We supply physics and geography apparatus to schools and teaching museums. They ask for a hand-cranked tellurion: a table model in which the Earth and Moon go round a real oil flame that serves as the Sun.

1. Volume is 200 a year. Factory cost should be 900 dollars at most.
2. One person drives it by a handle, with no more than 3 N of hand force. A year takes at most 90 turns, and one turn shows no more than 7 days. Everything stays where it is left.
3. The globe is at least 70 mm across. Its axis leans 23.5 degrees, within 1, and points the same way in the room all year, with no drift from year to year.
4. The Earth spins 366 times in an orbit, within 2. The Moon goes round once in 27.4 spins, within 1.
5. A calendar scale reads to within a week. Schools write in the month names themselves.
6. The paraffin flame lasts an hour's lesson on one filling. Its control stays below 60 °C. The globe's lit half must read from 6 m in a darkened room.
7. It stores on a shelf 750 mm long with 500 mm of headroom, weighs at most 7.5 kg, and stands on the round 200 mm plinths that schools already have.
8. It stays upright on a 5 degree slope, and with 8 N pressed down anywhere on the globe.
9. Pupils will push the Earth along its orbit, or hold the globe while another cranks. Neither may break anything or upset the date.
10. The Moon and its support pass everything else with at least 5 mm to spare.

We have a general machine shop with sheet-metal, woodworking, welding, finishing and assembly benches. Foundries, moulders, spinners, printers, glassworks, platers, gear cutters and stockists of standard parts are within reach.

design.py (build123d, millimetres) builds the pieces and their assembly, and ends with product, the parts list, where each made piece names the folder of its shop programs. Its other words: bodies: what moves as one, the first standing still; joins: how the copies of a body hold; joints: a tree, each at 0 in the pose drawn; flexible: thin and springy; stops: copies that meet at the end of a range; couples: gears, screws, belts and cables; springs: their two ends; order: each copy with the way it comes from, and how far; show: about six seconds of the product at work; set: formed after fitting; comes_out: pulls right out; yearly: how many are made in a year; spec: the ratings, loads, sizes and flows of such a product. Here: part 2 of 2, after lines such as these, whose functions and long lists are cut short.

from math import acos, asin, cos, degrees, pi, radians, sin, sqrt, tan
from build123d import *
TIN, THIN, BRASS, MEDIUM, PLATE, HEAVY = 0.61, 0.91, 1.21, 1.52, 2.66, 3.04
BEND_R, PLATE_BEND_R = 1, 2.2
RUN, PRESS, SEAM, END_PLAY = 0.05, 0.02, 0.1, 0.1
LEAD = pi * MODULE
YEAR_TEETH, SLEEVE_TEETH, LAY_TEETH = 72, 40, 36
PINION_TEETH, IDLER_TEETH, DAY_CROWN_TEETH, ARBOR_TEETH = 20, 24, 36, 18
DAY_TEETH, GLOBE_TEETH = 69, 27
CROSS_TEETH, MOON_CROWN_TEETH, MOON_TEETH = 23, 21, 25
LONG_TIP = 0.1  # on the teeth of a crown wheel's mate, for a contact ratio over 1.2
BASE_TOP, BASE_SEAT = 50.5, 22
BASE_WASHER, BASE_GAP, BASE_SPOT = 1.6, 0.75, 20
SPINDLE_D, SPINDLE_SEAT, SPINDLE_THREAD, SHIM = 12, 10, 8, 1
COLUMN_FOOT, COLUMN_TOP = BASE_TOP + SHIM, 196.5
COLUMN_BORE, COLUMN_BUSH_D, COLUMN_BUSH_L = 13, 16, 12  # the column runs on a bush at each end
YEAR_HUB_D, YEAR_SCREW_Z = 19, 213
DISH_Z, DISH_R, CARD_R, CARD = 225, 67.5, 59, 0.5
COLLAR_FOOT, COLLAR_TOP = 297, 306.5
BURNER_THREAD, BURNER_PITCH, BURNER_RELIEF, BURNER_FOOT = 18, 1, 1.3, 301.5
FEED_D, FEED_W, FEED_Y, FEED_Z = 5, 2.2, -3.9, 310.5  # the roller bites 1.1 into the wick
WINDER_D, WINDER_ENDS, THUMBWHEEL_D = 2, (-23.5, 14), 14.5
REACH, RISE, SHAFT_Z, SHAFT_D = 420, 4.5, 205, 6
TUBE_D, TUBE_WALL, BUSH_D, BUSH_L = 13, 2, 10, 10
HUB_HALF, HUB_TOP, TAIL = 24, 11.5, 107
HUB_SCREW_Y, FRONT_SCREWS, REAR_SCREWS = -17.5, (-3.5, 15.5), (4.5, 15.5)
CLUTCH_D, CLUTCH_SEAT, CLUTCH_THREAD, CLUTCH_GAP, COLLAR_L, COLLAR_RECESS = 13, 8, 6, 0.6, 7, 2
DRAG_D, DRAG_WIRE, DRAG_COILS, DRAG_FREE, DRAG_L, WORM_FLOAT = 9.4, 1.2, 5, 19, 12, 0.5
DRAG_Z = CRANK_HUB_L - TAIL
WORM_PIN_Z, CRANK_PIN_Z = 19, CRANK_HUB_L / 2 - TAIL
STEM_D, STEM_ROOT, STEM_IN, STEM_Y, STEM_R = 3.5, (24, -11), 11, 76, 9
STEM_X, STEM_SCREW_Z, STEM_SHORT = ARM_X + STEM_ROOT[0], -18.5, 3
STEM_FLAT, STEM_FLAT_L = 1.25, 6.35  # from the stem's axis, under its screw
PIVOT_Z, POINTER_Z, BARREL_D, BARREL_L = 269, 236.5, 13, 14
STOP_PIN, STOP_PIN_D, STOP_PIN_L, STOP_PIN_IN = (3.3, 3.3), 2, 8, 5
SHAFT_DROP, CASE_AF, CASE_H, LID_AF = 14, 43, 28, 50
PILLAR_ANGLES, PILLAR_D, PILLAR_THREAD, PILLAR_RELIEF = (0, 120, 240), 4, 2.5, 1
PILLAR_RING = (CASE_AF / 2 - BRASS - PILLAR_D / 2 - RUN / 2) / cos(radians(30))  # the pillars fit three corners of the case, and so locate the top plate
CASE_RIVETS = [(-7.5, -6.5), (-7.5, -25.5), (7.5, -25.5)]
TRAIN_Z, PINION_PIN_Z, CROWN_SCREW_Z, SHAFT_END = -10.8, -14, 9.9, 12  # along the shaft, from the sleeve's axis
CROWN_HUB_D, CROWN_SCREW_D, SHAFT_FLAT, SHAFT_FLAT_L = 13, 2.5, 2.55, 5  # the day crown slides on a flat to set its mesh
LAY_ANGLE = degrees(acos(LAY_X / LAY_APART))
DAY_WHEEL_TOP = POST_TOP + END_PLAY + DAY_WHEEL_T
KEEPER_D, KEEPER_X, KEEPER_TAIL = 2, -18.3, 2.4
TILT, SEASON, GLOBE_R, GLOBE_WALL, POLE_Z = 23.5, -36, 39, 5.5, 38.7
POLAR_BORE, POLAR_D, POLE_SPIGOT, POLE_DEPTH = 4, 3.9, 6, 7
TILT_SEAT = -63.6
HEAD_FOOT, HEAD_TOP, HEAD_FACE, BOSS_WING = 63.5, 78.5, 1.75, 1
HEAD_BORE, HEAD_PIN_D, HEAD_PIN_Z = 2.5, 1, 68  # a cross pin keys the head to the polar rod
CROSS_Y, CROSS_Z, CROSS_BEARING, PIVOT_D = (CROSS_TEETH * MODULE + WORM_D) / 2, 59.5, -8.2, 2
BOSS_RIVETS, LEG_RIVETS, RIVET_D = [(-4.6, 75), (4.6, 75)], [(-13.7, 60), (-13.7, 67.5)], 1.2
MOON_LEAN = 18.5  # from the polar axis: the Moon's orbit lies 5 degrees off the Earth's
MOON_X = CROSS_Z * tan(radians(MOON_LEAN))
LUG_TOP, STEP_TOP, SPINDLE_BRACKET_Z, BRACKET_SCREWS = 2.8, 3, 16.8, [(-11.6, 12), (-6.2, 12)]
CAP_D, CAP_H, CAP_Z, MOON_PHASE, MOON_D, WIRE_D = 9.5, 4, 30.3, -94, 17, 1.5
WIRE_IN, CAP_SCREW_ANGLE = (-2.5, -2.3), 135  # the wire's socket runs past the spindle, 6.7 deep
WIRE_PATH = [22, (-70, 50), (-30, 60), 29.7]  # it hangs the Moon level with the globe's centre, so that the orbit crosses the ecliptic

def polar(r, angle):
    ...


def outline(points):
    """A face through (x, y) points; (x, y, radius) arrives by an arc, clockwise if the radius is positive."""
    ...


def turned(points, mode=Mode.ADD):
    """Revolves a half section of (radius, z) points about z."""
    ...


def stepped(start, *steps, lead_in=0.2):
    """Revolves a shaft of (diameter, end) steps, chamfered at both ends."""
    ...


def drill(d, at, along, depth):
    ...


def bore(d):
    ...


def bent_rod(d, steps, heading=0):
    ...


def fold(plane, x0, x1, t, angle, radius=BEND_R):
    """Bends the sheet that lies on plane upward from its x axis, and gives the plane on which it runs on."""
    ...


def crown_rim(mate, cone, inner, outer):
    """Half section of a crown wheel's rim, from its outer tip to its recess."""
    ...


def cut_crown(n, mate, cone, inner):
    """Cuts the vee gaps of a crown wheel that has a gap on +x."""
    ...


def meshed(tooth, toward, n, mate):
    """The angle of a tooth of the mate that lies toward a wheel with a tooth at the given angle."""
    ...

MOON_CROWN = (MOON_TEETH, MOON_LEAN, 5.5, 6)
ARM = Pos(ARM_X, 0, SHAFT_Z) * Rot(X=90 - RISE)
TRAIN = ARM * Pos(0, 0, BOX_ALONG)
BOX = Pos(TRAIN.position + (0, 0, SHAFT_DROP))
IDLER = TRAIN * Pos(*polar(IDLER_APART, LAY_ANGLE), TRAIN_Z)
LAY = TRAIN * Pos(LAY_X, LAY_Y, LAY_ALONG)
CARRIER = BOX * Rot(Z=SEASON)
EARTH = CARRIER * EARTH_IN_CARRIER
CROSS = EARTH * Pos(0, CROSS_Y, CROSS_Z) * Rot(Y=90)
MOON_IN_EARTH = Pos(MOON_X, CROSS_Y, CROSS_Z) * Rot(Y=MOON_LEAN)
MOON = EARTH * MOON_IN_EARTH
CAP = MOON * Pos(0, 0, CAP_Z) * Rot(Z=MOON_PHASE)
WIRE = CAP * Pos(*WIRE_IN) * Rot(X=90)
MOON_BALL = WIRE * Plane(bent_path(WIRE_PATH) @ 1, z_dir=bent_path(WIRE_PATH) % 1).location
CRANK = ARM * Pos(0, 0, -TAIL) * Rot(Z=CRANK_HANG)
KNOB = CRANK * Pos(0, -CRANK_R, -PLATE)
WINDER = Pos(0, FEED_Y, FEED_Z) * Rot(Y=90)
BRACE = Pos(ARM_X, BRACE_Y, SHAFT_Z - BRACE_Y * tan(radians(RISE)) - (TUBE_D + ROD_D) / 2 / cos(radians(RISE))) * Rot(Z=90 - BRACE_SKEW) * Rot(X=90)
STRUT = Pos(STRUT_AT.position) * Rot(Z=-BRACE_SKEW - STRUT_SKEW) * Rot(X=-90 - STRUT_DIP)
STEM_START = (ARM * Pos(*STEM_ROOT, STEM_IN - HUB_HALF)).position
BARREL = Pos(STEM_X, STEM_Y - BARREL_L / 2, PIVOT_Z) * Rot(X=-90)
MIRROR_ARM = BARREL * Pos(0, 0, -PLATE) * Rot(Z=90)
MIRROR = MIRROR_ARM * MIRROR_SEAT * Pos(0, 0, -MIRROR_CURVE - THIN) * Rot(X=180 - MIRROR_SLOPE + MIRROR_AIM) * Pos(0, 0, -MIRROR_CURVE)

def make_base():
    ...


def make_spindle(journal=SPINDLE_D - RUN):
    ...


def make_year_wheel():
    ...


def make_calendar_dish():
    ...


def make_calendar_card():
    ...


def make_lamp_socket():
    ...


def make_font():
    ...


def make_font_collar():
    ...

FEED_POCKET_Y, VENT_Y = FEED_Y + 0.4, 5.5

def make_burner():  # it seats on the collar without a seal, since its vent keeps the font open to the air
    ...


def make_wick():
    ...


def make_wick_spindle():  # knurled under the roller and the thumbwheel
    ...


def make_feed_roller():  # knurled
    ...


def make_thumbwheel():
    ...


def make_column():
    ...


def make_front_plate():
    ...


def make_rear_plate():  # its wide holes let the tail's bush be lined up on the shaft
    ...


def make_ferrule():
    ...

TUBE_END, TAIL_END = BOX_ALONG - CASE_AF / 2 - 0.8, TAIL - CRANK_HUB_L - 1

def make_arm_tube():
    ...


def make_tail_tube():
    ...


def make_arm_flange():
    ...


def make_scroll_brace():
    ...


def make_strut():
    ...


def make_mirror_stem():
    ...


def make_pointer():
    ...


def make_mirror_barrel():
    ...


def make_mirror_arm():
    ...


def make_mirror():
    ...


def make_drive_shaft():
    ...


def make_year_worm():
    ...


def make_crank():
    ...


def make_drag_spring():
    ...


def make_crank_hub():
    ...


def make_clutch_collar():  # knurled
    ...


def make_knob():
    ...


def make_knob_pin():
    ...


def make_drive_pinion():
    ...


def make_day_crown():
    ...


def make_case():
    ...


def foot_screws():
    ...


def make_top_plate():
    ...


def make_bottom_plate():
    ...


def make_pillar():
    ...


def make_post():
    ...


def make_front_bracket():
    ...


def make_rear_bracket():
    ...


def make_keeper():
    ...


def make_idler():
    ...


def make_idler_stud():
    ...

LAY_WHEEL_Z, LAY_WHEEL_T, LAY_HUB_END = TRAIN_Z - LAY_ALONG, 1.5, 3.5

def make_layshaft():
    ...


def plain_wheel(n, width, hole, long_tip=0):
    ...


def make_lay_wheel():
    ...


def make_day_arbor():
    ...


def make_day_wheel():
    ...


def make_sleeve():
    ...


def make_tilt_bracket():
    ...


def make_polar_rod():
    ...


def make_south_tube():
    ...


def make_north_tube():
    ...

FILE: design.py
def globe_half(joint):
    """A hollow hemisphere over z = 0; joint is the half section of its rim, from inside to outside."""
    inside, roof = GLOBE_R - GLOBE_WALL, 12.5
    with BuildPart() as half:
        turned([(0, POLE_Z), (0, sqrt(inside**2 - roof**2)), (roof, sqrt(inside**2 - roof**2)), (*joint[0], inside), *joint[1:], (GLOBE_R, 0),
                (sqrt(GLOBE_R**2 - POLE_Z**2), POLE_Z, -GLOBE_R)])
        bore(POLE_SPIGOT)
    return half.part


REBATE_R, REBATE = 36, 4

def make_north_half():
    return globe_half([(sqrt((GLOBE_R - GLOBE_WALL) ** 2 - REBATE**2), REBATE), (REBATE_R, REBATE), (REBATE_R, 0)])


def make_south_half():
    inside, spigot = GLOBE_R - GLOBE_WALL, REBATE_R - SEAM / 2
    return globe_half([(inside, 0), (inside, 0.2 - REBATE), (spigot, 0.2 - REBATE), (spigot, 0)])


# ---- Moon head
def on_head(x, z):
    """A point of the Moon spindle's frame, on the head plate."""
    at = (MOON_IN_EARTH * Pos(x, 0, z)).position
    return at.X, at.Z


def make_head_plate():
    corner, leg = BEND_R + BRASS, (-5.7, -2)
    root = LUG_TOP + BEND_R
    with BuildPart() as plate:
        with BuildSketch(Plane.XZ.offset(-HEAD_FACE)):
            add(outline([(-17.3, 55.5), (-9.5, 55.5), (-9.5, 68), (-8.2, 69.3, 1.3), on_head(-9.5, 7.5), on_head(leg[0], root + 0.8), on_head(leg[0], root), on_head(leg[1], root),
                         on_head(leg[1], SPINDLE_BRACKET_Z - 1.2), on_head(-14.5, SPINDLE_BRACKET_Z - 1.2), (8, HEAD_TOP), (-17.3, HEAD_TOP)]))
        extrude(amount=BRASS, dir=(0, 1, 0))
        lug = fold(Plane(MOON_IN_EARTH * Pos(0, HEAD_FACE - CROSS_Y, root) * Rot(X=-90)), *leg, BRASS, 90)
        reach = CROSS_Y - HEAD_FACE - corner
        with BuildSketch(lug):
            add(outline([(leg[0], 0), (leg[1], 0), (0, reach - 2), (0, reach), (-3.5, reach - 0.8), (-4.3, 1.8)]))
            with Locations((0, reach)):
                Circle(3.6)
                Circle(2, mode=Mode.SUBTRACT)
        extrude(amount=BRASS)
        for x, z in BOSS_RIVETS + LEG_RIVETS:
            drill(RIVET_D + 0.1, (x, HEAD_FACE, z), (0, 1, 0), BRASS)
        for x, z in [on_head(*at) for at in BRACKET_SCREWS]:
            drill(2.2, (x, HEAD_FACE, z), (0, 1, 0), BRASS)
    return plate.part


BOSS_R, WING_W, WING_H = 3, 14, 7


def make_head_boss():
    with BuildPart() as boss:
        with BuildSketch(Plane.XY.offset(HEAD_FOOT)):
            add(outline([(-BOSS_R, HEAD_FACE), (-BOSS_R, 0), (0, -BOSS_R, -BOSS_R), (BOSS_R, 0, -BOSS_R), (BOSS_R, HEAD_FACE)]))
        extrude(amount=HEAD_TOP - HEAD_FOOT, dir=(0, 0, 1))
        with Locations((0, HEAD_FACE, HEAD_TOP)):
            Box(WING_W, BOSS_WING, WING_H, align=(Align.CENTER, Align.MAX, Align.MAX))
        bore(HEAD_BORE)
        drill(HEAD_PIN_D, (-5, 0, HEAD_PIN_Z), (1, 0, 0), 10)
        for x, z in BOSS_RIVETS:
            drill(RIVET_D + 0.1, (x, HEAD_FACE, z), (0, -1, 0), BOSS_WING)
    return boss.part


def make_finial():  # its foot is knurled
    with BuildPart() as finial:
        turned([(0, 0), (2.4, 0), (2.4, 1.3), (2, 1.9), (2.2, 3.4, -2.2), (0, 5.6, -2.2)])
        drill(2, (0, 0, 0), (0, 0, 1), 3.8)
    return finial.part


def make_shaft_bracket():
    back, corner, half = HEAD_FACE + BRASS, BEND_R + BRASS, 3.5
    with BuildPart() as bracket:
        foot = Plane((CROSS_BEARING - corner, back, CROSS_Z), x_dir=(0, 0, 1), z_dir=(0, 1, 0))
        with BuildSketch(foot):
            add(outline([(-half, 0), (half, 0), (half, -1), (12, -1), (12, -6.6), (-half, -6.6)]))
        extrude(amount=BRASS, dir=(0, 1, 0))
        with BuildSketch(fold(foot, -half, half, BRASS, 90)):
            reach = CROSS_Y - back - corner
            Rectangle(2 * half, reach, align=(Align.CENTER, Align.MIN))
            with Locations((0, reach)):
                Circle(half)
                Circle(PIVOT_D / 2, mode=Mode.SUBTRACT)
        extrude(amount=BRASS)
        for x, z in LEG_RIVETS:
            drill(RIVET_D + 0.1, (x, back, z), (0, 1, 0), BRASS)
    return bracket.part


def make_spindle_bracket():
    left, right, front = -14.5, -3, HEAD_FACE - BRASS - CROSS_Y
    with BuildPart() as bracket:
        cheek = Plane((0, front, SPINDLE_BRACKET_Z - BEND_R), x_dir=(-1, 0, 0), z_dir=(0, 1, 0))
        with BuildSketch(cheek):
            add(outline([(-right, 0), (-right, -7), (-left, -7), (-left, 0)]))
        extrude(amount=BRASS, dir=(0, 1, 0))
        with BuildSketch(fold(cheek, -right, -left, BRASS, 90)):
            reach = -front - BEND_R - BRASS
            add(outline([(-right, 0), (-left, 0), (-left, 1), (1.4, reach + 3.2), (0, reach), (-2.6, reach - 2.3)]))
            with Locations((0, reach)):
                Circle(3.5)
                Circle(1.25, mode=Mode.SUBTRACT)
        extrude(amount=BRASS)
        for x, z in BRACKET_SCREWS:
            drill(2.2, (x, front, z), (0, 1, 0), BRASS)
    return bracket.part


STEP_R = 2.7


def make_step():  # carries the feet of both Moon arbors
    under, foot, taper = LUG_TOP - BRASS, -3, tan(radians(MOON_LEAN))
    with BuildPart() as step:
        turned([(0, foot), (STEP_R + foot * taper, foot), (STEP_R + taper, 1), (STEP_R + taper, under), (2 - RUN / 2, under), (2 - RUN / 2, STEP_TOP), (0, STEP_TOP)])
        bore(PIVOT_D)
        x, z = polar(1, MOON_LEAN)
        drill(PIVOT_D, (-5 * x, 0, -5 * z), (x, 0, z), 10)
    return step.part


CROSS_WHEEL_T, CROWN_BACK, SEAT_D = 1.5, -9, 2.5


def make_cross_shaft():
    shoulder = MOON_X - STEP_R * cos(radians(MOON_LEAN)) - RUN
    with BuildPart() as shaft:
        stepped(CROSS_BEARING - 1.7, (PIVOT_D - RUN, CROSS_BEARING + RUN), (SEAT_D + PRESS, CROSS_WHEEL_T / 2), (3, MOON_X + CROWN_BACK), (SEAT_D + PRESS, shoulder),
                (PIVOT_D - RUN, MOON_X - 0.6))
    return shaft.part


def make_cross_wheel():
    return plain_wheel(CROSS_TEETH, CROSS_WHEEL_T, SEAT_D)


def moon_crown_blank():
    with BuildPart() as blank:
        turned([(0, CROWN_BACK), (3.5, CROWN_BACK), (MOON_CROWN[3], -7), *crown_rim(*MOON_CROWN)])
        bore(SEAT_D)
    return blank.part


def make_moon_crown():
    with BuildPart() as crown:
        add(moon_crown_blank())
        cut_crown(MOON_CROWN_TEETH, *MOON_CROWN[:3])
    return crown.part


MOON_WHEEL_T = 1.3


def make_moon_spindle():
    with BuildPart() as spindle:
        stepped(1.2, (PIVOT_D - RUN, STEP_TOP), (SEAT_D + PRESS, STEP_TOP + MOON_WHEEL_T + END_PLAY), (3, SPINDLE_BRACKET_Z - END_PLAY), (2.5 - RUN, CAP_Z - CAP_H / 2), (2 - RUN / 2, CAP_Z + CAP_H / 2))
    return spindle.part


def make_moon_wheel():
    return plain_wheel(MOON_TEETH, MOON_WHEEL_T, SEAT_D, LONG_TIP)


def make_moon_cap():
    with BuildPart() as cap:
        stepped(-CAP_H / 2, (CAP_D, CAP_H / 2), lead_in=0.3)
        bore(2)
        drill(WIRE_D + RUN, (*WIRE_IN, 0), (1, 0, 0), CAP_D)
        drill(2, (0, 0, 0), polar(1, CAP_SCREW_ANGLE), CAP_D)  # for the screw that sets the Moon's phase, and slips before the wire bends
    return cap.part


def make_moon_wire():
    return bent_rod(WIRE_D, WIRE_PATH)


def make_moon():
    with BuildPart() as moon:
        Sphere(MOON_D / 2)
        drill(WIRE_D + SEAM, (0, 0, 0), (0, 0, -1), MOON_D)
    return moon.part


# ---- Standard parts
def ring(hole, outside, length):
    with BuildPart() as part:
        Cylinder(outside / 2, length, align=(Align.CENTER, Align.CENTER, Align.MIN))
        bore(hole)
    return part.part


def nut(d, across, height):
    with BuildPart() as part:
        with BuildSketch():
            RegularPolygon(across / 2, 6, major_radius=False)
            Circle(d / 2, mode=Mode.SUBTRACT)
        extrude(amount=height)
    return part.part


def dome_nut():
    with BuildPart() as part:
        add(nut(3, 5.5, 2.4))
        turned([(1.5, 2.4), (2.6, 2.4), (2.6, 3.4), (0, 6, -2.6), (0, 3.6), (1.5, 3.6)])
    return part.part


def lock_nut():
    with BuildPart() as part:
        add(nut(8, 13, 6.8))
        turned([(4, 6.8), (6.1, 6.8), (6.1, 8.3), (5.2, 9.2), (4, 9.2)])
    return part.part


def slotted_screw(d, length, head, height, sunk=False):
    top, under = (0, (d / 2, -height)) if sunk else (height, (d / 2, 0))
    with BuildPart() as part:
        crown = [(head / 2, (head - d) / 2 - height), (head / 2, 0)] if sunk else [(head / 2, 0), (head / 2, top - 0.4), (head / 2 - 0.4, top, -0.4)]
        turned([(0, -length), (d / 2 - 0.2, -length), (d / 2, 0.2 - length), under, *crown, (0, top)])
        with Locations((0, 0, top)):
            Box(head, d / 4, height, mode=Mode.SUBTRACT)
    return part.part


def set_screw(d, length):
    with BuildPart() as part:
        stepped(-length, (d, 0), lead_in=d / 10)
        with BuildSketch():
            RegularPolygon(d / 4, 6, major_radius=False)
        extrude(amount=-0.4 * length, mode=Mode.SUBTRACT)
    return part.part


def disc_spring(t, gap):
    """Unloaded: it is 0.3 higher than its gap."""
    with BuildPart() as part:
        turned([(8, 0), (8, t), (4.1, gap + 0.3), (4.1, gap + 0.3 - t)])
    return part.part


def rivet(d, grip):
    r, head, high = d / 2, 0.875 * d, 0.6 * d
    with BuildPart() as part:
        turned([(0, -grip - high), (head, -grip, -d), (r, -grip), (r, 0), (head, 0), (0, high, -d)])
    return part.part


def dowel(d, length):
    with BuildPart() as part:
        stepped(0, (d, length))
    return part.part


def spring_pin(d, length):
    with BuildPart() as part:
        stepped(-length, (d, 0), lead_in=0.15)
        bore(0.6 * d)
        with Locations((0, -d / 2, -length / 2)):
            Box(0.12 * d, d, length, mode=Mode.SUBTRACT)
    return part.part


def facing(place, x, y, z, way):
    """A place whose z points along way, both given in place."""
    return place * Plane((x, y, z), z_dir=way).location


if __name__ == "__main__":
    bush, ferrule, pillar = ring(SHAFT_D, BUSH_D + 0.03, BUSH_L), make_ferrule(), make_pillar()
    hub_screw, tail_screw = slotted_screw(3, 10, 5.5, 1.65, sunk=True), slotted_screw(3, 10, 5.5, 2)
    small_screw, long_screw = slotted_screw(2, 4, 3.8, 1.4), slotted_screw(2, 5, 3.8, 1.4)
    lock_washer, small_nut = ring(2.1, 4.4, 0.5), nut(2, 4, 1.6)

    long_pin, column_bush = spring_pin(2, 10), ring(SPINDLE_D, COLUMN_BUSH_D + 0.03, COLUMN_BUSH_L)
    case_rivet, boss_rivet, leg_rivet = rivet(2, PLATE + BRASS), rivet(RIVET_D, BOSS_WING + BRASS), rivet(RIVET_D, 2 * BRASS)
    TAILWARD = ARM * Rot(Y=180)
    pillars = [BOX * Pos(*polar(PILLAR_RING, a)) for a in PILLAR_ANGLES]
    idler_tooth = meshed(0, LAY_ANGLE, PINION_TEETH, IDLER_TEETH)
    lay_tooth = meshed(idler_tooth, LAY_ANGLE, IDLER_TEETH, LAY_TEETH)
    assembly = Compound(children=[
        Pos() * make_base(),  # Base-1
        Pos() * make_spindle(),  # Spindle-1
        Pos(0, 0, BASE_SEAT - BASE_WASHER) * ring(8.4, 16, BASE_WASHER),  # Base washer-1
        Pos(0, 0, BASE_SEAT - BASE_WASHER) * Rot(X=180) * disc_spring(0.6, BASE_GAP),  # Base spring-1
        Pos(0, 0, BASE_SEAT - BASE_WASHER - BASE_GAP) * Rot(X=180) * lock_nut(),  # Base nut-1
        Pos(0, 0, BASE_TOP) * ring(SPINDLE_D, 18, SHIM),  # Thrust washer-1
        Pos() * make_year_wheel(),  # Year wheel-1
        facing(Pos(), 0, (SPINDLE_SEAT - 0.03) / 2 + 4, YEAR_SCREW_Z, (0, 1, 0)) * set_screw(4, 4),  # Set screw-1
        Pos(0, 0, DISH_Z) * make_calendar_dish(),  # Calendar dish-1
        Pos(0, 0, DISH_Z + TIN) * make_calendar_card(),  # Calendar card-1
        Pos() * make_lamp_socket(),  # Lamp socket-1
        Pos() * make_font(),  # Font-1
        Pos() * make_font_collar(),  # Font collar-1
        Pos() * make_burner(),  # Burner-1
        Pos() * make_wick(),  # Wick-1
        WINDER * make_wick_spindle(),  # Wick spindle-1
        WINDER * make_feed_roller(),  # Feed roller-1
        WINDER * Pos(0, 0, WINDER_ENDS[0]) * make_thumbwheel(),  # Thumbwheel-1
        Pos() * make_column(),  # Column-1
        *[Pos(0, 0, z) * column_bush for z in (COLUMN_FOOT, COLUMN_TOP - COLUMN_BUSH_L)],  # Column bush
        ARM * Pos(0, 0, HUB_HALF) * make_front_plate(),  # Front plate-1
        TAILWARD * Pos(0, 0, HUB_HALF) * make_rear_plate(),  # Rear plate-1
        *[way * Pos(0, 0, HUB_HALF + HEAVY) * ferrule for way in (ARM, TAILWARD)],  # Ferrule
        *[ARM * Pos(x, HUB_SCREW_Y, HUB_HALF + HEAVY) * Rot(Z=60) * hub_screw for x in FRONT_SCREWS],  # Hub screw
        *[TAILWARD * Pos(-x, HUB_SCREW_Y, HUB_HALF + HEAVY) * tail_screw for x in REAR_SCREWS],  # Tail screw
        ARM * Pos(0, 0, HUB_HALF) * make_arm_tube(),  # Arm tube-1
        TAILWARD * Pos(0, 0, HUB_HALF) * make_tail_tube(),  # Tail tube-1
        *[ARM * Pos(0, 0, z) * bush for z in (HUB_HALF, TUBE_END - BUSH_L, DRAG_Z + DRAG_L)],  # Bush
        BOX * make_arm_flange(),  # Arm flange-1
        BRACE * make_scroll_brace(),  # Scroll brace-1
        STRUT * make_strut(),  # Strut-1
        Pos(STEM_START) * Rot(Z=90) * Rot(X=90) * make_mirror_stem(),  # Mirror stem-1
        facing(ARM, STEM_ROOT[0] - STEM_FLAT - 30, STEM_ROOT[1], STEM_SCREW_Z, (-1, 0, 0)) * slotted_screw(3, 30, 5.5, 2),  # Stem screw-1
        Pos(STEM_X, STEM_Y, POINTER_Z + THIN) * Rot(X=180) * make_pointer(),  # Pointer-1
        BARREL * make_mirror_barrel(),  # Mirror barrel-1
        BARREL * Pos(*STOP_PIN, STOP_PIN_IN - STOP_PIN_L) * dowel(STOP_PIN_D, STOP_PIN_L),  # Stop pin-1
        MIRROR_ARM * make_mirror_arm(),  # Mirror arm-1
        MIRROR * make_mirror(),  # Mirror-1
        BARREL * Pos(0, 0, -PLATE - 0.5) * ring(3.2, 7, 0.5),  # Wave washer-1
        BARREL * Pos(0, 0, -PLATE - 0.5) * Rot(X=180) * slotted_screw(3, 20, 5.5, 2),  # Mirror screw-1
        BARREL * Pos(0, 0, BARREL_L) * nut(3, 5.5, 1.5),  # Mirror nut-1
        ARM * make_drive_shaft(),  # Drive shaft-1
        ARM * make_year_worm(),  # Year worm-1
        ARM * Pos(0, 0, -HUB_HALF) * ring(SHAFT_D, 12, SHIM),  # Worm washer-1
        ARM * Pos(0, 0, DRAG_Z) * make_drag_spring(),  # Drag spring-1
        CRANK * make_crank(),  # Crank-1
        ARM * Pos(0, 0, -TAIL) * make_crank_hub(),  # Crank hub-1
        TAILWARD * Pos(0, 0, TAIL + PLATE) * disc_spring(0.4, CLUTCH_GAP),  # Clutch spring-1
        ARM * Pos(0, 0, -TAIL) * make_clutch_collar(),  # Clutch collar-1
        KNOB * make_knob_pin(),  # Knob pin-1
        KNOB * make_knob(),  # Knob-1
        *[facing(ARM, 0, 5, z, (0, 1, 0)) * long_pin for z in (WORM_PIN_Z, CRANK_PIN_Z)],  # Long pin
        facing(TRAIN, 0, 4, PINION_PIN_Z, (0, 1, 0)) * spring_pin(1.5, 8),  # Short pin-1
        TRAIN * make_drive_pinion(),  # Drive pinion-1
        TRAIN * Rot(Y=180) * make_day_crown(),  # Day crown-1
        facing(TRAIN, 0, -SHAFT_FLAT - 4, CROWN_SCREW_Z, (0, -1, 0)) * set_screw(CROWN_SCREW_D, 4),  # Crown screw-1
        BOX * make_case(),  # Case-1
        *[facing(BOX, x, CASE_AF / 2 + PLATE, z, (0, 1, 0)) * case_rivet for x, z in CASE_RIVETS],  # Case rivet
        BOX * make_top_plate(),  # Top plate-1
        BOX * Pos(0, 0, -PLATE - CASE_H) * make_bottom_plate(),  # Bottom plate-1
        *[place * pillar for place in pillars],  # Pillar
        *[place * Pos(0, 0, -PLATE - CASE_H - MEDIUM) * Rot(X=180) * long_screw for place in pillars],  # Case screw
        BOX * make_post(),  # Post-1
        BOX * make_front_bracket(),  # Front bracket-1
        BOX * make_rear_bracket(),  # Rear bracket-1
        *[BOX * Pos(x, y, BRASS) * lock_washer for x, y in foot_screws()],  # Lock washer
        *[BOX * Pos(x, y, BRASS + 0.5) * small_screw for x, y in foot_screws()],  # Bracket screw
        BOX * Pos(KEEPER_X, 0, -PLATE - KEEPER_TAIL) * Rot(X=90) * make_keeper(),  # Keeper-1
        BOX * Pos(KEEPER_X, 0, -PLATE) * Rot(X=180) * small_nut,  # Keeper nut-1
        IDLER * make_idler_stud(),  # Idler stud-1
        IDLER * Rot(Z=idler_tooth) * make_idler(),  # Idler-1
        LAY * Rot(Z=180) * make_layshaft(),  # Layshaft-1
        LAY * Pos(0, 0, LAY_WHEEL_Z) * Rot(Z=lay_tooth) * make_lay_wheel(),  # Lay wheel-1
        BOX * Rot(Z=-90) * make_day_arbor(),  # Day arbor-1
        CARRIER * Pos(0, 0, DAY_WHEEL_TOP) * make_day_wheel(),  # Day wheel-1
        CARRIER * make_sleeve(),  # Sleeve-1
        CARRIER * make_tilt_bracket(),  # Tilt bracket-1
        EARTH * make_polar_rod(),  # Polar rod-1
        EARTH * Pos(0, 0, TILT_SEAT - PLATE) * Rot(X=180) * dome_nut(),  # Polar nut-1
        EARTH * make_south_tube(),  # South tube-1
        EARTH * Rot(X=180) * make_south_half(),  # South half-1
        EARTH * make_north_half(),  # North half-1
        EARTH * Rot(Z=90) * make_north_tube(),  # North tube-1
        EARTH * make_head_plate(),  # Head plate-1
        EARTH * make_head_boss(),  # Head boss-1
        facing(EARTH, -BOSS_R, 0, HEAD_PIN_Z, (-1, 0, 0)) * spring_pin(HEAD_PIN_D, 2 * BOSS_R),  # Head pin-1
        EARTH * Pos(0, 0, HEAD_TOP) * make_finial(),  # Finial-1
        *[facing(EARTH, x, HEAD_FACE - BOSS_WING, z, (0, -1, 0)) * boss_rivet for x, z in BOSS_RIVETS],  # Boss rivet
        EARTH * make_shaft_bracket(),  # Shaft bracket-1
        *[facing(EARTH, x, HEAD_FACE, z, (0, -1, 0)) * leg_rivet for x, z in LEG_RIVETS],  # Leg rivet
        MOON * make_spindle_bracket(),  # Spindle bracket-1
        *[facing(MOON, x, HEAD_FACE - BRASS - CROSS_Y, z, (0, -1, 0)) * long_screw for x, z in BRACKET_SCREWS],  # Head screw
        *[facing(MOON, x, HEAD_FACE + BRASS - CROSS_Y, z, (0, 1, 0)) * small_nut for x, z in BRACKET_SCREWS],  # Bracket nut
        MOON * make_step(),  # Step-1
        CROSS * make_cross_shaft(),  # Cross shaft-1
        CROSS * Rot(Z=-90) * make_cross_wheel(),  # Cross wheel-1
        CROSS * Pos(0, 0, MOON_X) * Rot(Z=180) * make_moon_crown(),  # Moon crown-1
        MOON * make_moon_spindle(),  # Moon spindle-1
        MOON * Pos(0, 0, STEP_TOP + END_PLAY + MOON_WHEEL_T / 2) * Rot(Z=180) * make_moon_wheel(),  # Moon wheel-1
        CAP * make_moon_cap(),  # Moon cap-1
        facing(CAP * Rot(Z=CAP_SCREW_ANGLE), 4 - RUN / 4, 0, 0, (1, 0, 0)) * set_screw(2, 3),  # Cap screw-1
        WIRE * make_moon_wire(),  # Moon wire-1
        MOON_BALL * make_moon(),  # Moon-1
    ])


def made(material, finish, *names):
    return {name: {"folder": name.lower().replace(" ", "_"), "material": material, "finish": finish} for name in names}


def bought_screw(name, d, pitch, length, finish):
    thread = {"male": True, "d": d, "pitch": pitch, "from": [0, 0, 0], "to": [0, 0, -length]}
    return {"bought": name, "material": "mild steel S235", "finish": finish, "threads": [thread]}


def hinge(name, on, place, **more):
    return {"name": name, "type": "hinge", "on": on, "moves": name, "at": place.position, "axis": Plane(place).z_dir, **more}


def geared(follows, drive, ratio, wheel, driver):
    return {"follows": follows, "drive": drive, "ratio": ratio, "between": [wheel + "-1", driver + "-1"]}


def copies(*names):
    return [name if name[-1].isdigit() or name[0] == "@" else name + "-1" for name in names]


def each(name, count):
    return [f"{name}-{k + 1}" for k in range(count)]


def put(*names, way=None, travel=30, **more):
    step = {"put": copies(*names), **more}
    return step if way is None else {**step, "from": way, "travel": travel}


def group(name, *steps):
    return {"group": name, "steps": list(steps)}


def joined(how, *pairs):
    return [[*copies(*pair), how] for pair in pairs]


IRON_PAINT, ARM_PAINT, DARK_STEEL, TINNED = "#40302e paint", "#573f3a paint", "#4e443f steel", "#968c86 tin"
BRIGHT_BRASS, OLD_BRASS, DARK_BRASS = "#94693a brass", "#7a6045 brass", "#554940 brass"
UP, DOWN, LEFT, RIGHT, FRONT, BACK = map(Vector, ((0, 0, 1), (0, 0, -1), (-1, 0, 0), (1, 0, 0), (0, -1, 0), (0, 1, 0)))
OUT, ARM_UP = Plane(ARM).z_dir, Plane(ARM).y_dir
NORTH, ACROSS, BEHIND, MOON_UP = Plane(EARTH).z_dir, Plane(EARTH).x_dir, Plane(EARTH).y_dir, Plane(MOON).z_dir
ARBOR_RATIO = -DAY_CROWN_TEETH / ARBOR_TEETH

product = {
    "name": "Hand-cranked tellurion with oil lamp",
    "yearly": 200,
    "pieces": {
        **made("cast iron", IRON_PAINT, "Base", "Column"),
        **made("mild steel S235", ARM_PAINT, "Front plate", "Rear plate", "Ferrule", "Arm tube", "Tail tube", "Arm flange", "Scroll brace", "Strut"),
        **made("alloy steel 42CrMo4", ARM_PAINT, "Crank", "Mirror stem"),
        **made("alloy steel 42CrMo4", DARK_STEEL, "Polar rod"),
        **made("alloy steel 42CrMo4", "#554940 paint", "Keeper"),
        **made("structural steel S355", "#554940 paint", "Tilt bracket"),
        **made("steel C45", "steel", "Drive shaft"),
        **made("spring steel", "steel", "Drag spring"),
        **made("free-cutting steel 11SMnPb30", DARK_STEEL, "Spindle", "Year worm", "Crank hub", "Clutch collar", "Drive pinion", "Idler stud", "Layshaft", "Day arbor", "Cross shaft",
               "Moon spindle"),
        **made("stainless spring steel 301", "#6d6660 steel", "Moon wire"),
        **made("steel DC01", "#8d8a7e paint", "Calendar dish"),
        **made("steel DC01", TINNED, "Mirror"),
        **made("structural steel S355", TINNED, "Mirror arm"),
        **made("phosphor bronze", "#7a6045 bronze", "Sleeve"),
        **made("phosphor bronze", "#554940 bronze", "Year wheel", "Cross wheel"),
        **made("brass C360", BRIGHT_BRASS, "Lamp socket"),
        **made("brass C360", OLD_BRASS, "Font collar", "Burner", "Wick spindle", "Feed roller", "Thumbwheel", "Mirror barrel", "Day crown", "Idler", "Post", "South tube",
               "North tube", "Head boss", "Finial"),
        **made("brass C360", DARK_BRASS, "Pillar", "Lay wheel", "Step", "Moon crown", "Moon wheel", "Moon cap"),
        **made("brass C260", DARK_BRASS, "Pointer", "Case", "Top plate", "Bottom plate", "Front bracket", "Rear bracket", "Day wheel", "Head plate", "Shaft bracket", "Spindle bracket"),
        **made("maple", "#b0854c paint", "North half", "South half"),
        **made("maple", "#dcbba4 paint", "Moon"),
        **made("walnut", "walnut", "Knob"),
        **made("card", "#b9977f card", "Calendar card"),
        "Knob pin": {"folder": "knob_pin", "material": "mild steel S235", "finish": ARM_PAINT, "set": True},
        "Font": {"bought": "blue glass peg font 65 mm, 60 ml", "material": "glass", "finish": "#126ca6 gloss", "grams": 70},
        "Wick": {"bought": "round cotton lamp wick 5 mm", "material": "fabric", "finish": "#d8c49a fabric", "grams": 1},
        "Base washer": {"bought": "ISO7089 M8"},
        "Base spring": {"bought": "disc spring DIN 2093 B, 16 x 8.2 x 0.6, 410 N", "material": "spring steel 51CrV4", "finish": "phosphated, dark grey", "grams": 0.7, "flexible": True},
        "Base nut": {"bought": "ISO7040 M8"},
        "Column bush": {"bought": "sintered bronze bush 12 x 16 x 12", "material": "sintered bronze SINT-A50, oil-soaked", "finish": "bronze", "grams": 7},
        "Worm washer": {"bought": "shim ring 6 x 12 x 1, steel, DIN 988", "material": "steel strip, cold rolled", "finish": "steel", "grams": 0.67},
        "Thrust washer": {"bought": "shim ring 12 x 18 x 1, steel, DIN 988", "material": "steel strip, cold rolled", "finish": "steel", "grams": 1.1},
        "Set screw": {"bought": "ISO4026 M4x4"},
        "Crown screw": {"bought": "ISO4026 M2.5x4"},
        "Cap screw": {"bought": "ISO4026 M2x3"},
        "Clutch spring": {"bought": "disc spring DIN 2093 C, 16 x 8.2 x 0.4, 154 N", "material": "spring steel 51CrV4", "finish": "phosphated, dark grey", "grams": 0.47, "flexible": True},
        "Bush": {"bought": "sintered bronze bush 6 x 10 x 10", "material": "sintered bronze SINT-A50, oil-soaked", "finish": "bronze", "grams": 3.3},
        "Hub screw": bought_screw("slotted countersunk screw ISO 2009 M3 x 10", 3, 0.5, 10, ARM_PAINT),
        "Tail screw": bought_screw("slotted cheese head screw ISO 1207 M3 x 10", 3, 0.5, 10, DARK_STEEL),
        "Stem screw": bought_screw("slotted cheese head screw ISO 1207 M3 x 30", 3, 0.5, 30, DARK_STEEL),
        "Mirror screw": bought_screw("slotted cheese head screw ISO 1207 M3 x 20", 3, 0.5, 20, DARK_STEEL),
        "Case screw": bought_screw("slotted cheese head screw ISO 1207 M2 x 5", 2, 0.4, 5, DARK_STEEL),
        "Bracket screw": bought_screw("slotted cheese head screw ISO 1207 M2 x 4", 2, 0.4, 4, DARK_STEEL),
        "Head screw": bought_screw("slotted cheese head screw ISO 1207 M2 x 5", 2, 0.4, 5, DARK_STEEL),
        "Bracket nut": {"bought": "ISO4032 M2", "finish": DARK_STEEL},
        "Keeper nut": {"bought": "ISO4032 M2", "finish": DARK_STEEL},
        "Lock washer": {"bought": "split lock washer DIN 127 B, 2.1 x 4.4 x 0.5", "material": "spring steel", "finish": DARK_STEEL, "grams": 0.04},  # drawn closed
        "Wave washer": {"bought": "DIN137 M3"},
        "Stop pin": {"bought": "hardened dowel pin 2 m6 x 8, steel, ISO 8734", "material": "hardened steel, 60 HRC", "finish": "steel", "grams": 0.2},
        "Mirror nut": {"bought": "ISO4035 M3"},
        "Polar nut": {"bought": "DIN1587 M3", "finish": OLD_BRASS},
        "Long pin": {"bought": "slotted spring pin ISO 8752 2 x 10, heavy duty, 2.82 kN", "material": "spring steel", "finish": "oiled spring steel", "grams": 0.15, "flexible": True},
        "Short pin": {"bought": "slotted spring pin ISO 8752 1.5 x 8, heavy duty, 1.58 kN", "material": "spring steel", "finish": "oiled spring steel", "grams": 0.07, "flexible": True},
        "Head pin": {"bought": "slotted spring pin ISO 8752 1 x 6, heavy duty, 0.7 kN", "material": "spring steel", "finish": "oiled spring steel", "grams": 0.02, "flexible": True},
        "Case rivet": {"bought": "RIVET 2x3.87", "finish": DARK_BRASS},
        "Boss rivet": {"bought": "RIVET 1.2x2.21", "finish": DARK_BRASS},
        "Leg rivet": {"bought": "RIVET 1.2x2.42", "finish": DARK_BRASS},
    },

    "bodies": {
        "stand": copies("Base"),
        "spindle": copies("Spindle", "Base spring", "Base nut", "Year wheel", "Set screw", "Calendar dish", "Calendar card", "Lamp socket", "Font", "Font collar"),
        "burner": copies("Burner"),
        "winder": copies("Wick spindle", "Feed roller", "Thumbwheel"),
        "wick": copies("Wick"),
        "arm": copies("Column", "Front plate", "Rear plate", "Arm tube", "Tail tube", "Arm flange", "Scroll brace", "Strut", "Mirror stem", "Stem screw", "Pointer", "Mirror barrel",
                      "Stop pin", "Wave washer", "Mirror screw", "Mirror nut", "Case", "Top plate", "Bottom plate", "Post", "Front bracket", "Rear bracket", "Keeper", "Keeper nut", "Idler stud",
                      "Worm washer", *each("Column bush", 2), *each("Ferrule", 2), *each("Hub screw", 2), *each("Tail screw", 2), *each("Bush", 3), *each("Case rivet", 3),
                      *each("Pillar", 3), *each("Case screw", 3), *each("Lock washer", 4), *each("Bracket screw", 4)),
        "mirror": copies("Mirror arm", "Mirror"),
        "shaft": copies("Drive shaft", "Year worm", "Crank hub", "Clutch collar", "Drive pinion", "Day crown", "Crown screw", "Drag spring", "Short pin", *each("Long pin", 2)),
        "crank": copies("Crank", "Knob pin", "Clutch spring"),
        "knob": copies("Knob"),
        "idler": copies("Idler"),
        "layshaft": copies("Layshaft", "Lay wheel"),
        "arbor": copies("Day arbor", "Day wheel"),
        "carrier": copies("Sleeve", "Tilt bracket", "Polar rod", "Polar nut", "Head plate", "Head boss", "Finial", "Shaft bracket", "Spindle bracket", "Step",
                          "Head pin", *each("Head screw", 2), *each("Bracket nut", 2), *each("Boss rivet", 2), *each("Leg rivet", 2)),
        "earth": copies("South tube", "South half", "North half", "North tube"),
        "cross shaft": copies("Cross shaft", "Cross wheel", "Moon crown"),
        "moon": copies("Moon spindle", "Moon wheel", "Moon cap", "Cap screw", "Moon wire", "Moon"),
    },
    "joins": [
        *joined("weld", ("Arm tube", "Arm flange"), ("Arm tube", "Scroll brace"), ("Strut", "Scroll brace")),  # TIG
        # torch brazed with silver solder, not soft soldered
        *joined("solder", ("Arm tube", "Front plate"), ("Arm tube", "Ferrule-1"), ("Tail tube", "Rear plate"), ("Tail tube", "Ferrule-2"), ("Mirror barrel", "Mirror stem"),
                ("Mirror", "Mirror arm")),
        # soft tin-silver solder, which leaves the metal hard
        *joined("solder", ("Pointer", "Mirror stem"), ("Post", "Top plate"), ("Tilt bracket", "Sleeve"), ("Step", "Head plate"), ("Moon wire", "Moon cap")),
        *joined("press", ("Bush-1", "Arm tube"), ("Bush-2", "Arm tube"), ("Bush-3", "Tail tube"), ("Column bush-1", "Column"), ("Column bush-2", "Column"),
                ("Long pin-1", "Year worm"), ("Long pin-1", "Drive shaft"), ("Long pin-2", "Crank hub"), ("Long pin-2", "Drive shaft"), ("Short pin", "Drive pinion"),
                ("Short pin", "Drive shaft"), ("Head pin", "Head boss"), ("Head pin", "Polar rod")),
        # on knurled seats
        *joined("press", ("Idler stud", "Arm flange"), ("Lay wheel", "Layshaft"), ("Day wheel", "Day arbor"), ("Cross wheel", "Cross shaft"), ("Moon crown", "Cross shaft"),
                ("Moon wheel", "Moon spindle"), ("Feed roller", "Wick spindle"), ("Thumbwheel", "Wick spindle")),
        *joined("glue", ("Font", "Lamp socket"), ("Font collar", "Font")),  # lamp cement, which bears paraffin and heat
        *joined("glue", ("Calendar card", "Calendar dish"), ("North half", "South half"), ("South tube", "South half"), ("North tube", "North half"), ("Moon", "Moon wire"),
                ("Stop pin", "Mirror barrel")),
        *joined("stake", ("Knob pin", "Crank")),
    ],
    "joints": [
        hinge("spindle", "stand", Pos(0, 0, BASE_TOP), holds_by=["Base spring-1", "Base washer-1"]),
        hinge("arm", "spindle", Pos(0, 0, COLUMN_FOOT)),
        hinge("shaft", "arm", ARM, holds_by=["Drag spring-1", "Bush-3"]),
        hinge("crank", "shaft", CRANK, holds_by=["Clutch spring-1", "Clutch collar-1"]),
        hinge("knob", "crank", KNOB),
        hinge("idler", "arm", IDLER),
        hinge("layshaft", "arm", LAY),
        hinge("carrier", "arm", BOX),
        hinge("arbor", "arm", BOX),
        hinge("earth", "carrier", EARTH),
        hinge("cross shaft", "carrier", CROSS),
        hinge("moon", "carrier", MOON),
        hinge("mirror", "arm", BARREL, range=[0, 90], holds_by=["Wave washer-1", "Mirror arm-1"]),
        # it is unscrewed to fill the font
        {"name": "burner", "type": "screw", "on": "spindle", "moves": "burner", "at": [0, 0, COLLAR_TOP], "axis": UP, "pitch": BURNER_PITCH,
         "range": [0, 360 * (COLLAR_TOP - BURNER_FOOT) / BURNER_PITCH], "comes_out": True},
        hinge("winder", "burner", WINDER, holds_by=["Wick-1", "Feed roller-1"]),
        # the wick is limp, and a longer tail lies coiled in the font
        {"name": "wick", "type": "slide", "on": "burner", "moves": "wick", "at": [0, 0, FEED_Z], "axis": UP, "range": [-6, 42], "comes_out": True},
    ],
    "stops": [{"joint": "mirror", "at": at, "between": ["Mirror arm-1", "Stop pin-1"]} for at in (0, 90)],
    "springs": [{"copy": "Drag spring-1", "from": ["shaft", (ARM * Pos(0, 0, DRAG_Z)).position], "to": ["arm", (ARM * Pos(0, 0, DRAG_Z + DRAG_L)).position]}],
    "couples": [
        geared("arm", "shaft", 1 / YEAR_TEETH, "Year wheel", "Year worm"),  # the wheel stands still, and the worm walks round it
        geared("idler", "shaft", -PINION_TEETH / IDLER_TEETH, "Idler", "Drive pinion"),
        geared("layshaft", "idler", -IDLER_TEETH / LAY_TEETH, "Lay wheel", "Idler"),
        geared("carrier", "layshaft", -1 / SLEEVE_TEETH, "Sleeve", "Layshaft"),
        geared("arbor", "shaft", ARBOR_RATIO, "Day arbor", "Day crown"),
        # the pinion rides on the carrier, so it feels the day wheel's turns less the carrier's own; one ratio stands for both
        geared("earth", "arbor", -DAY_TEETH / GLOBE_TEETH * (1 + 1 / YEAR_TEETH / ARBOR_RATIO), "South tube", "Day wheel"),
        geared("cross shaft", "earth", 1 / CROSS_TEETH, "Cross wheel", "North tube"),
        geared("moon", "cross shaft", MOON_CROWN_TEETH / MOON_TEETH, "Moon wheel", "Moon crown"),
        {"follows": "wick", "drive": "winder", "friction": True, "between": ["Wick-1", "Feed roller-1"]},
    ],
    "order": [
        put("Base"),
        put("Spindle", way=UP),
        put("Base washer", way=DOWN),
        put("Base spring", way=DOWN),
        put("Base nut", way=DOWN),  # screwed up until the spindle slips at 0.6 N m
        put("Thrust washer", way=UP, travel=190),
        group("arm", put("Column"), put("Column bush-1", way=DOWN), put("Column bush-2", way=UP),
              group("tube", put("Arm tube"), put("Ferrule-1", way=-OUT), put("Front plate", way=-OUT), put("Arm flange", way=OUT)),
              put("@tube", way=OUT), put(*each("Hub screw", 2), way=OUT, travel=12),
              put("Strut", way=-Plane(STRUT).z_dir), put("Scroll brace", way=FRONT),  # welded in place, so that the strut lines up
              put("Bush-1", way=-OUT), put("Bush-2", way=OUT), put("Case", way=FRONT), put(*each("Case rivet", 3), way=BACK, travel=10)),
        put("@arm", way=UP, travel=190),
        put("Year wheel", way=UP, travel=45),
        put("Set screw", way=BACK, travel=10),  # with thread locker, as are the pillars, the small screws and nuts, the clutch collar and the finial
        put("Year worm", way=LEFT),
        put("Drive shaft", way=-OUT, travel=560),
        put("Long pin-1", way=ARM_UP, travel=12),
        put("Worm washer", way=-OUT, travel=90),
        group("tail", put("Tail tube"), put("Ferrule-2", way=OUT), put("Rear plate", way=OUT), put("Bush-3", way=-OUT)),
        put("@tail", way=-OUT, travel=90),
        put(*each("Tail screw", 2), way=-OUT, travel=12),
        put("Drag spring", way=-OUT),
        put("Crank hub", way=-OUT),  # held against the spring until its pin is in
        put("Long pin-2", way=ARM_UP, travel=12),
        group("crank", put("Crank"), group("knob", put("Knob"), put("Knob pin", way=-OUT, travel=60)), put("@knob", way=-OUT)),
        put("@crank", way=-OUT),
        put("Clutch spring", way=-OUT),
        put("Clutch collar", way=-OUT),
        put("Drive pinion", path=[OUT * 28.3, ARM_UP * 30]),
        put("Short pin", way=ARM_UP),
        put("Idler", path=[OUT * 4, ARM_UP * 20]),
        put("Idler stud", path=[OUT * 16, ARM_UP * 20]),
        put("Day crown", path=[OUT * 7.4, UP * 30]),
        group("top", put("Top plate"), put("Post", way=UP),  # the plate's only hot joint, made before it is lacquered
              put(*each("Pillar", 3), way=DOWN),
              group("lay", put("Layshaft"), put("Lay wheel", way=-OUT), put("Rear bracket", way=-OUT), put("Front bracket", way=OUT)),
              put("@lay", way=UP), put(*each("Lock washer", 4), way=UP, travel=6), put(*each("Bracket screw", 4), way=UP, travel=6),
              group("carrier", put("Sleeve"), put("Tilt bracket", way=Plane(CARRIER).x_dir)), put("@carrier", way=UP, travel=40),
              put("Keeper", way=UP, travel=6), put("Keeper nut", way=DOWN, travel=4),
              put("Day arbor", way=DOWN, travel=45), put("Day wheel", way=UP)),  # pressed home to its shoulder, with the arbor's pinion on an anvil
        put("@top", way=UP, travel=35),
        put("Crown screw", way=-ARM_UP),  # the crown's mesh is set from below, in sight
        put("Bottom plate", way=DOWN),
        put(*each("Case screw", 3), way=DOWN, travel=10),
        put("Polar rod", way=NORTH),
        put("Polar nut", way=-NORTH, travel=8),  # tightened once the globe's pinion has been slid into mesh
        group("globe", put("South half"), put("North half", way=NORTH), put("South tube", way=-NORTH), put("North tube", way=NORTH)),  # glued up on a mandrel, whose collars set the length over both tubes
        put("@globe", way=NORTH, travel=150),
        group("head", put("Head plate"), put("Step", way=-MOON_UP), put("Head boss", way=-BEHIND), put(*each("Boss rivet", 2), way=-BEHIND),
              group("cross", put("Cross shaft"), put("Cross wheel", way=-ACROSS), put("Moon crown", way=ACROSS)), put("@cross", way=-ACROSS),
              put("Shaft bracket", way=-ACROSS), put(*each("Leg rivet", 2), way=-BEHIND),
              group("spindle", put("Moon spindle"), put("Moon wheel", way=-MOON_UP)), put("@spindle", way=MOON_UP),
              put("Spindle bracket", way=MOON_UP), put(*each("Head screw", 2), way=-BEHIND), put(*each("Bracket nut", 2), way=BEHIND, travel=4)),
        put("@head", way=NORTH, travel=20, lead=LEAD, at=EARTH.position),
        put("Head pin", way=-ACROSS, travel=20),
        put("Finial", way=NORTH),
        group("moon", put("Moon cap"), put("Moon wire", way=Plane(CAP).x_dir), put("Moon", way=Plane(MOON_BALL).z_dir)),
        put("@moon", way=MOON_UP),
        put("Cap screw", way=Plane(CAP * Rot(Z=CAP_SCREW_ANGLE)).x_dir, travel=6),
        put("Calendar dish", way=UP),
        put("Calendar card", way=UP),
        put("Lamp socket", way=UP),
        put("Font", way=UP),
        put("Font collar", way=UP),
        group("burner", put("Burner"), put("Feed roller", way=DOWN), put("Wick spindle", way=LEFT, travel=40), put("Thumbwheel", way=LEFT), put("Wick", way=DOWN, travel=40)),
        put("@burner", way=UP, travel=40),
        group("stem", put("Mirror stem"), put("Pointer", way=UP, travel=40), put("Mirror barrel", way=UP), put("Stop pin", way=FRONT)),
        put("@stem", way=-OUT),
        put("Stem screw", way=LEFT, travel=35),
        group("mirror", put("Mirror arm"), put("Mirror", way=FRONT)),
        put("@mirror", path=[FRONT * 4, UP * 100]),
        put("Wave washer", way=FRONT, travel=5),
        put("Mirror screw", way=FRONT, travel=22),
        put("Mirror nut", way=BACK, travel=6),  # it locks the screw once the wave washer grips
    ],
    "show": [
        {"move": {"mirror": 90, "winder": 60}, "seconds": 1},
        {"light": True, "seconds": 0.5},
        {"move": {"shaft": 6 * 360}, "seconds": 5, "steady": True},
    ],
    "spec": {
        "size": [None, None, 437],
        "grams": 6400,
        "loads": [{"joint": "crank", "newtons": 5}, {"joint": "shaft", "newton_metres": 0.13}],  # the hand on the knob, and what the clutch passes on
        "work": [{"drive": "shaft", "by": "finger", "out": "arm", "travel": 360 / YEAR_TEETH}],
        "flows": [{"of": "air", "bar": 0, "in": [0, VENT_Y, 318], "out": [0, VENT_Y, 295], "bore": 1}],  # the font's vent
        "hot": {"Wick-1": 250, "Burner-1": 90, "Wick spindle-1": 50},  # estimated, not measured
    },
}
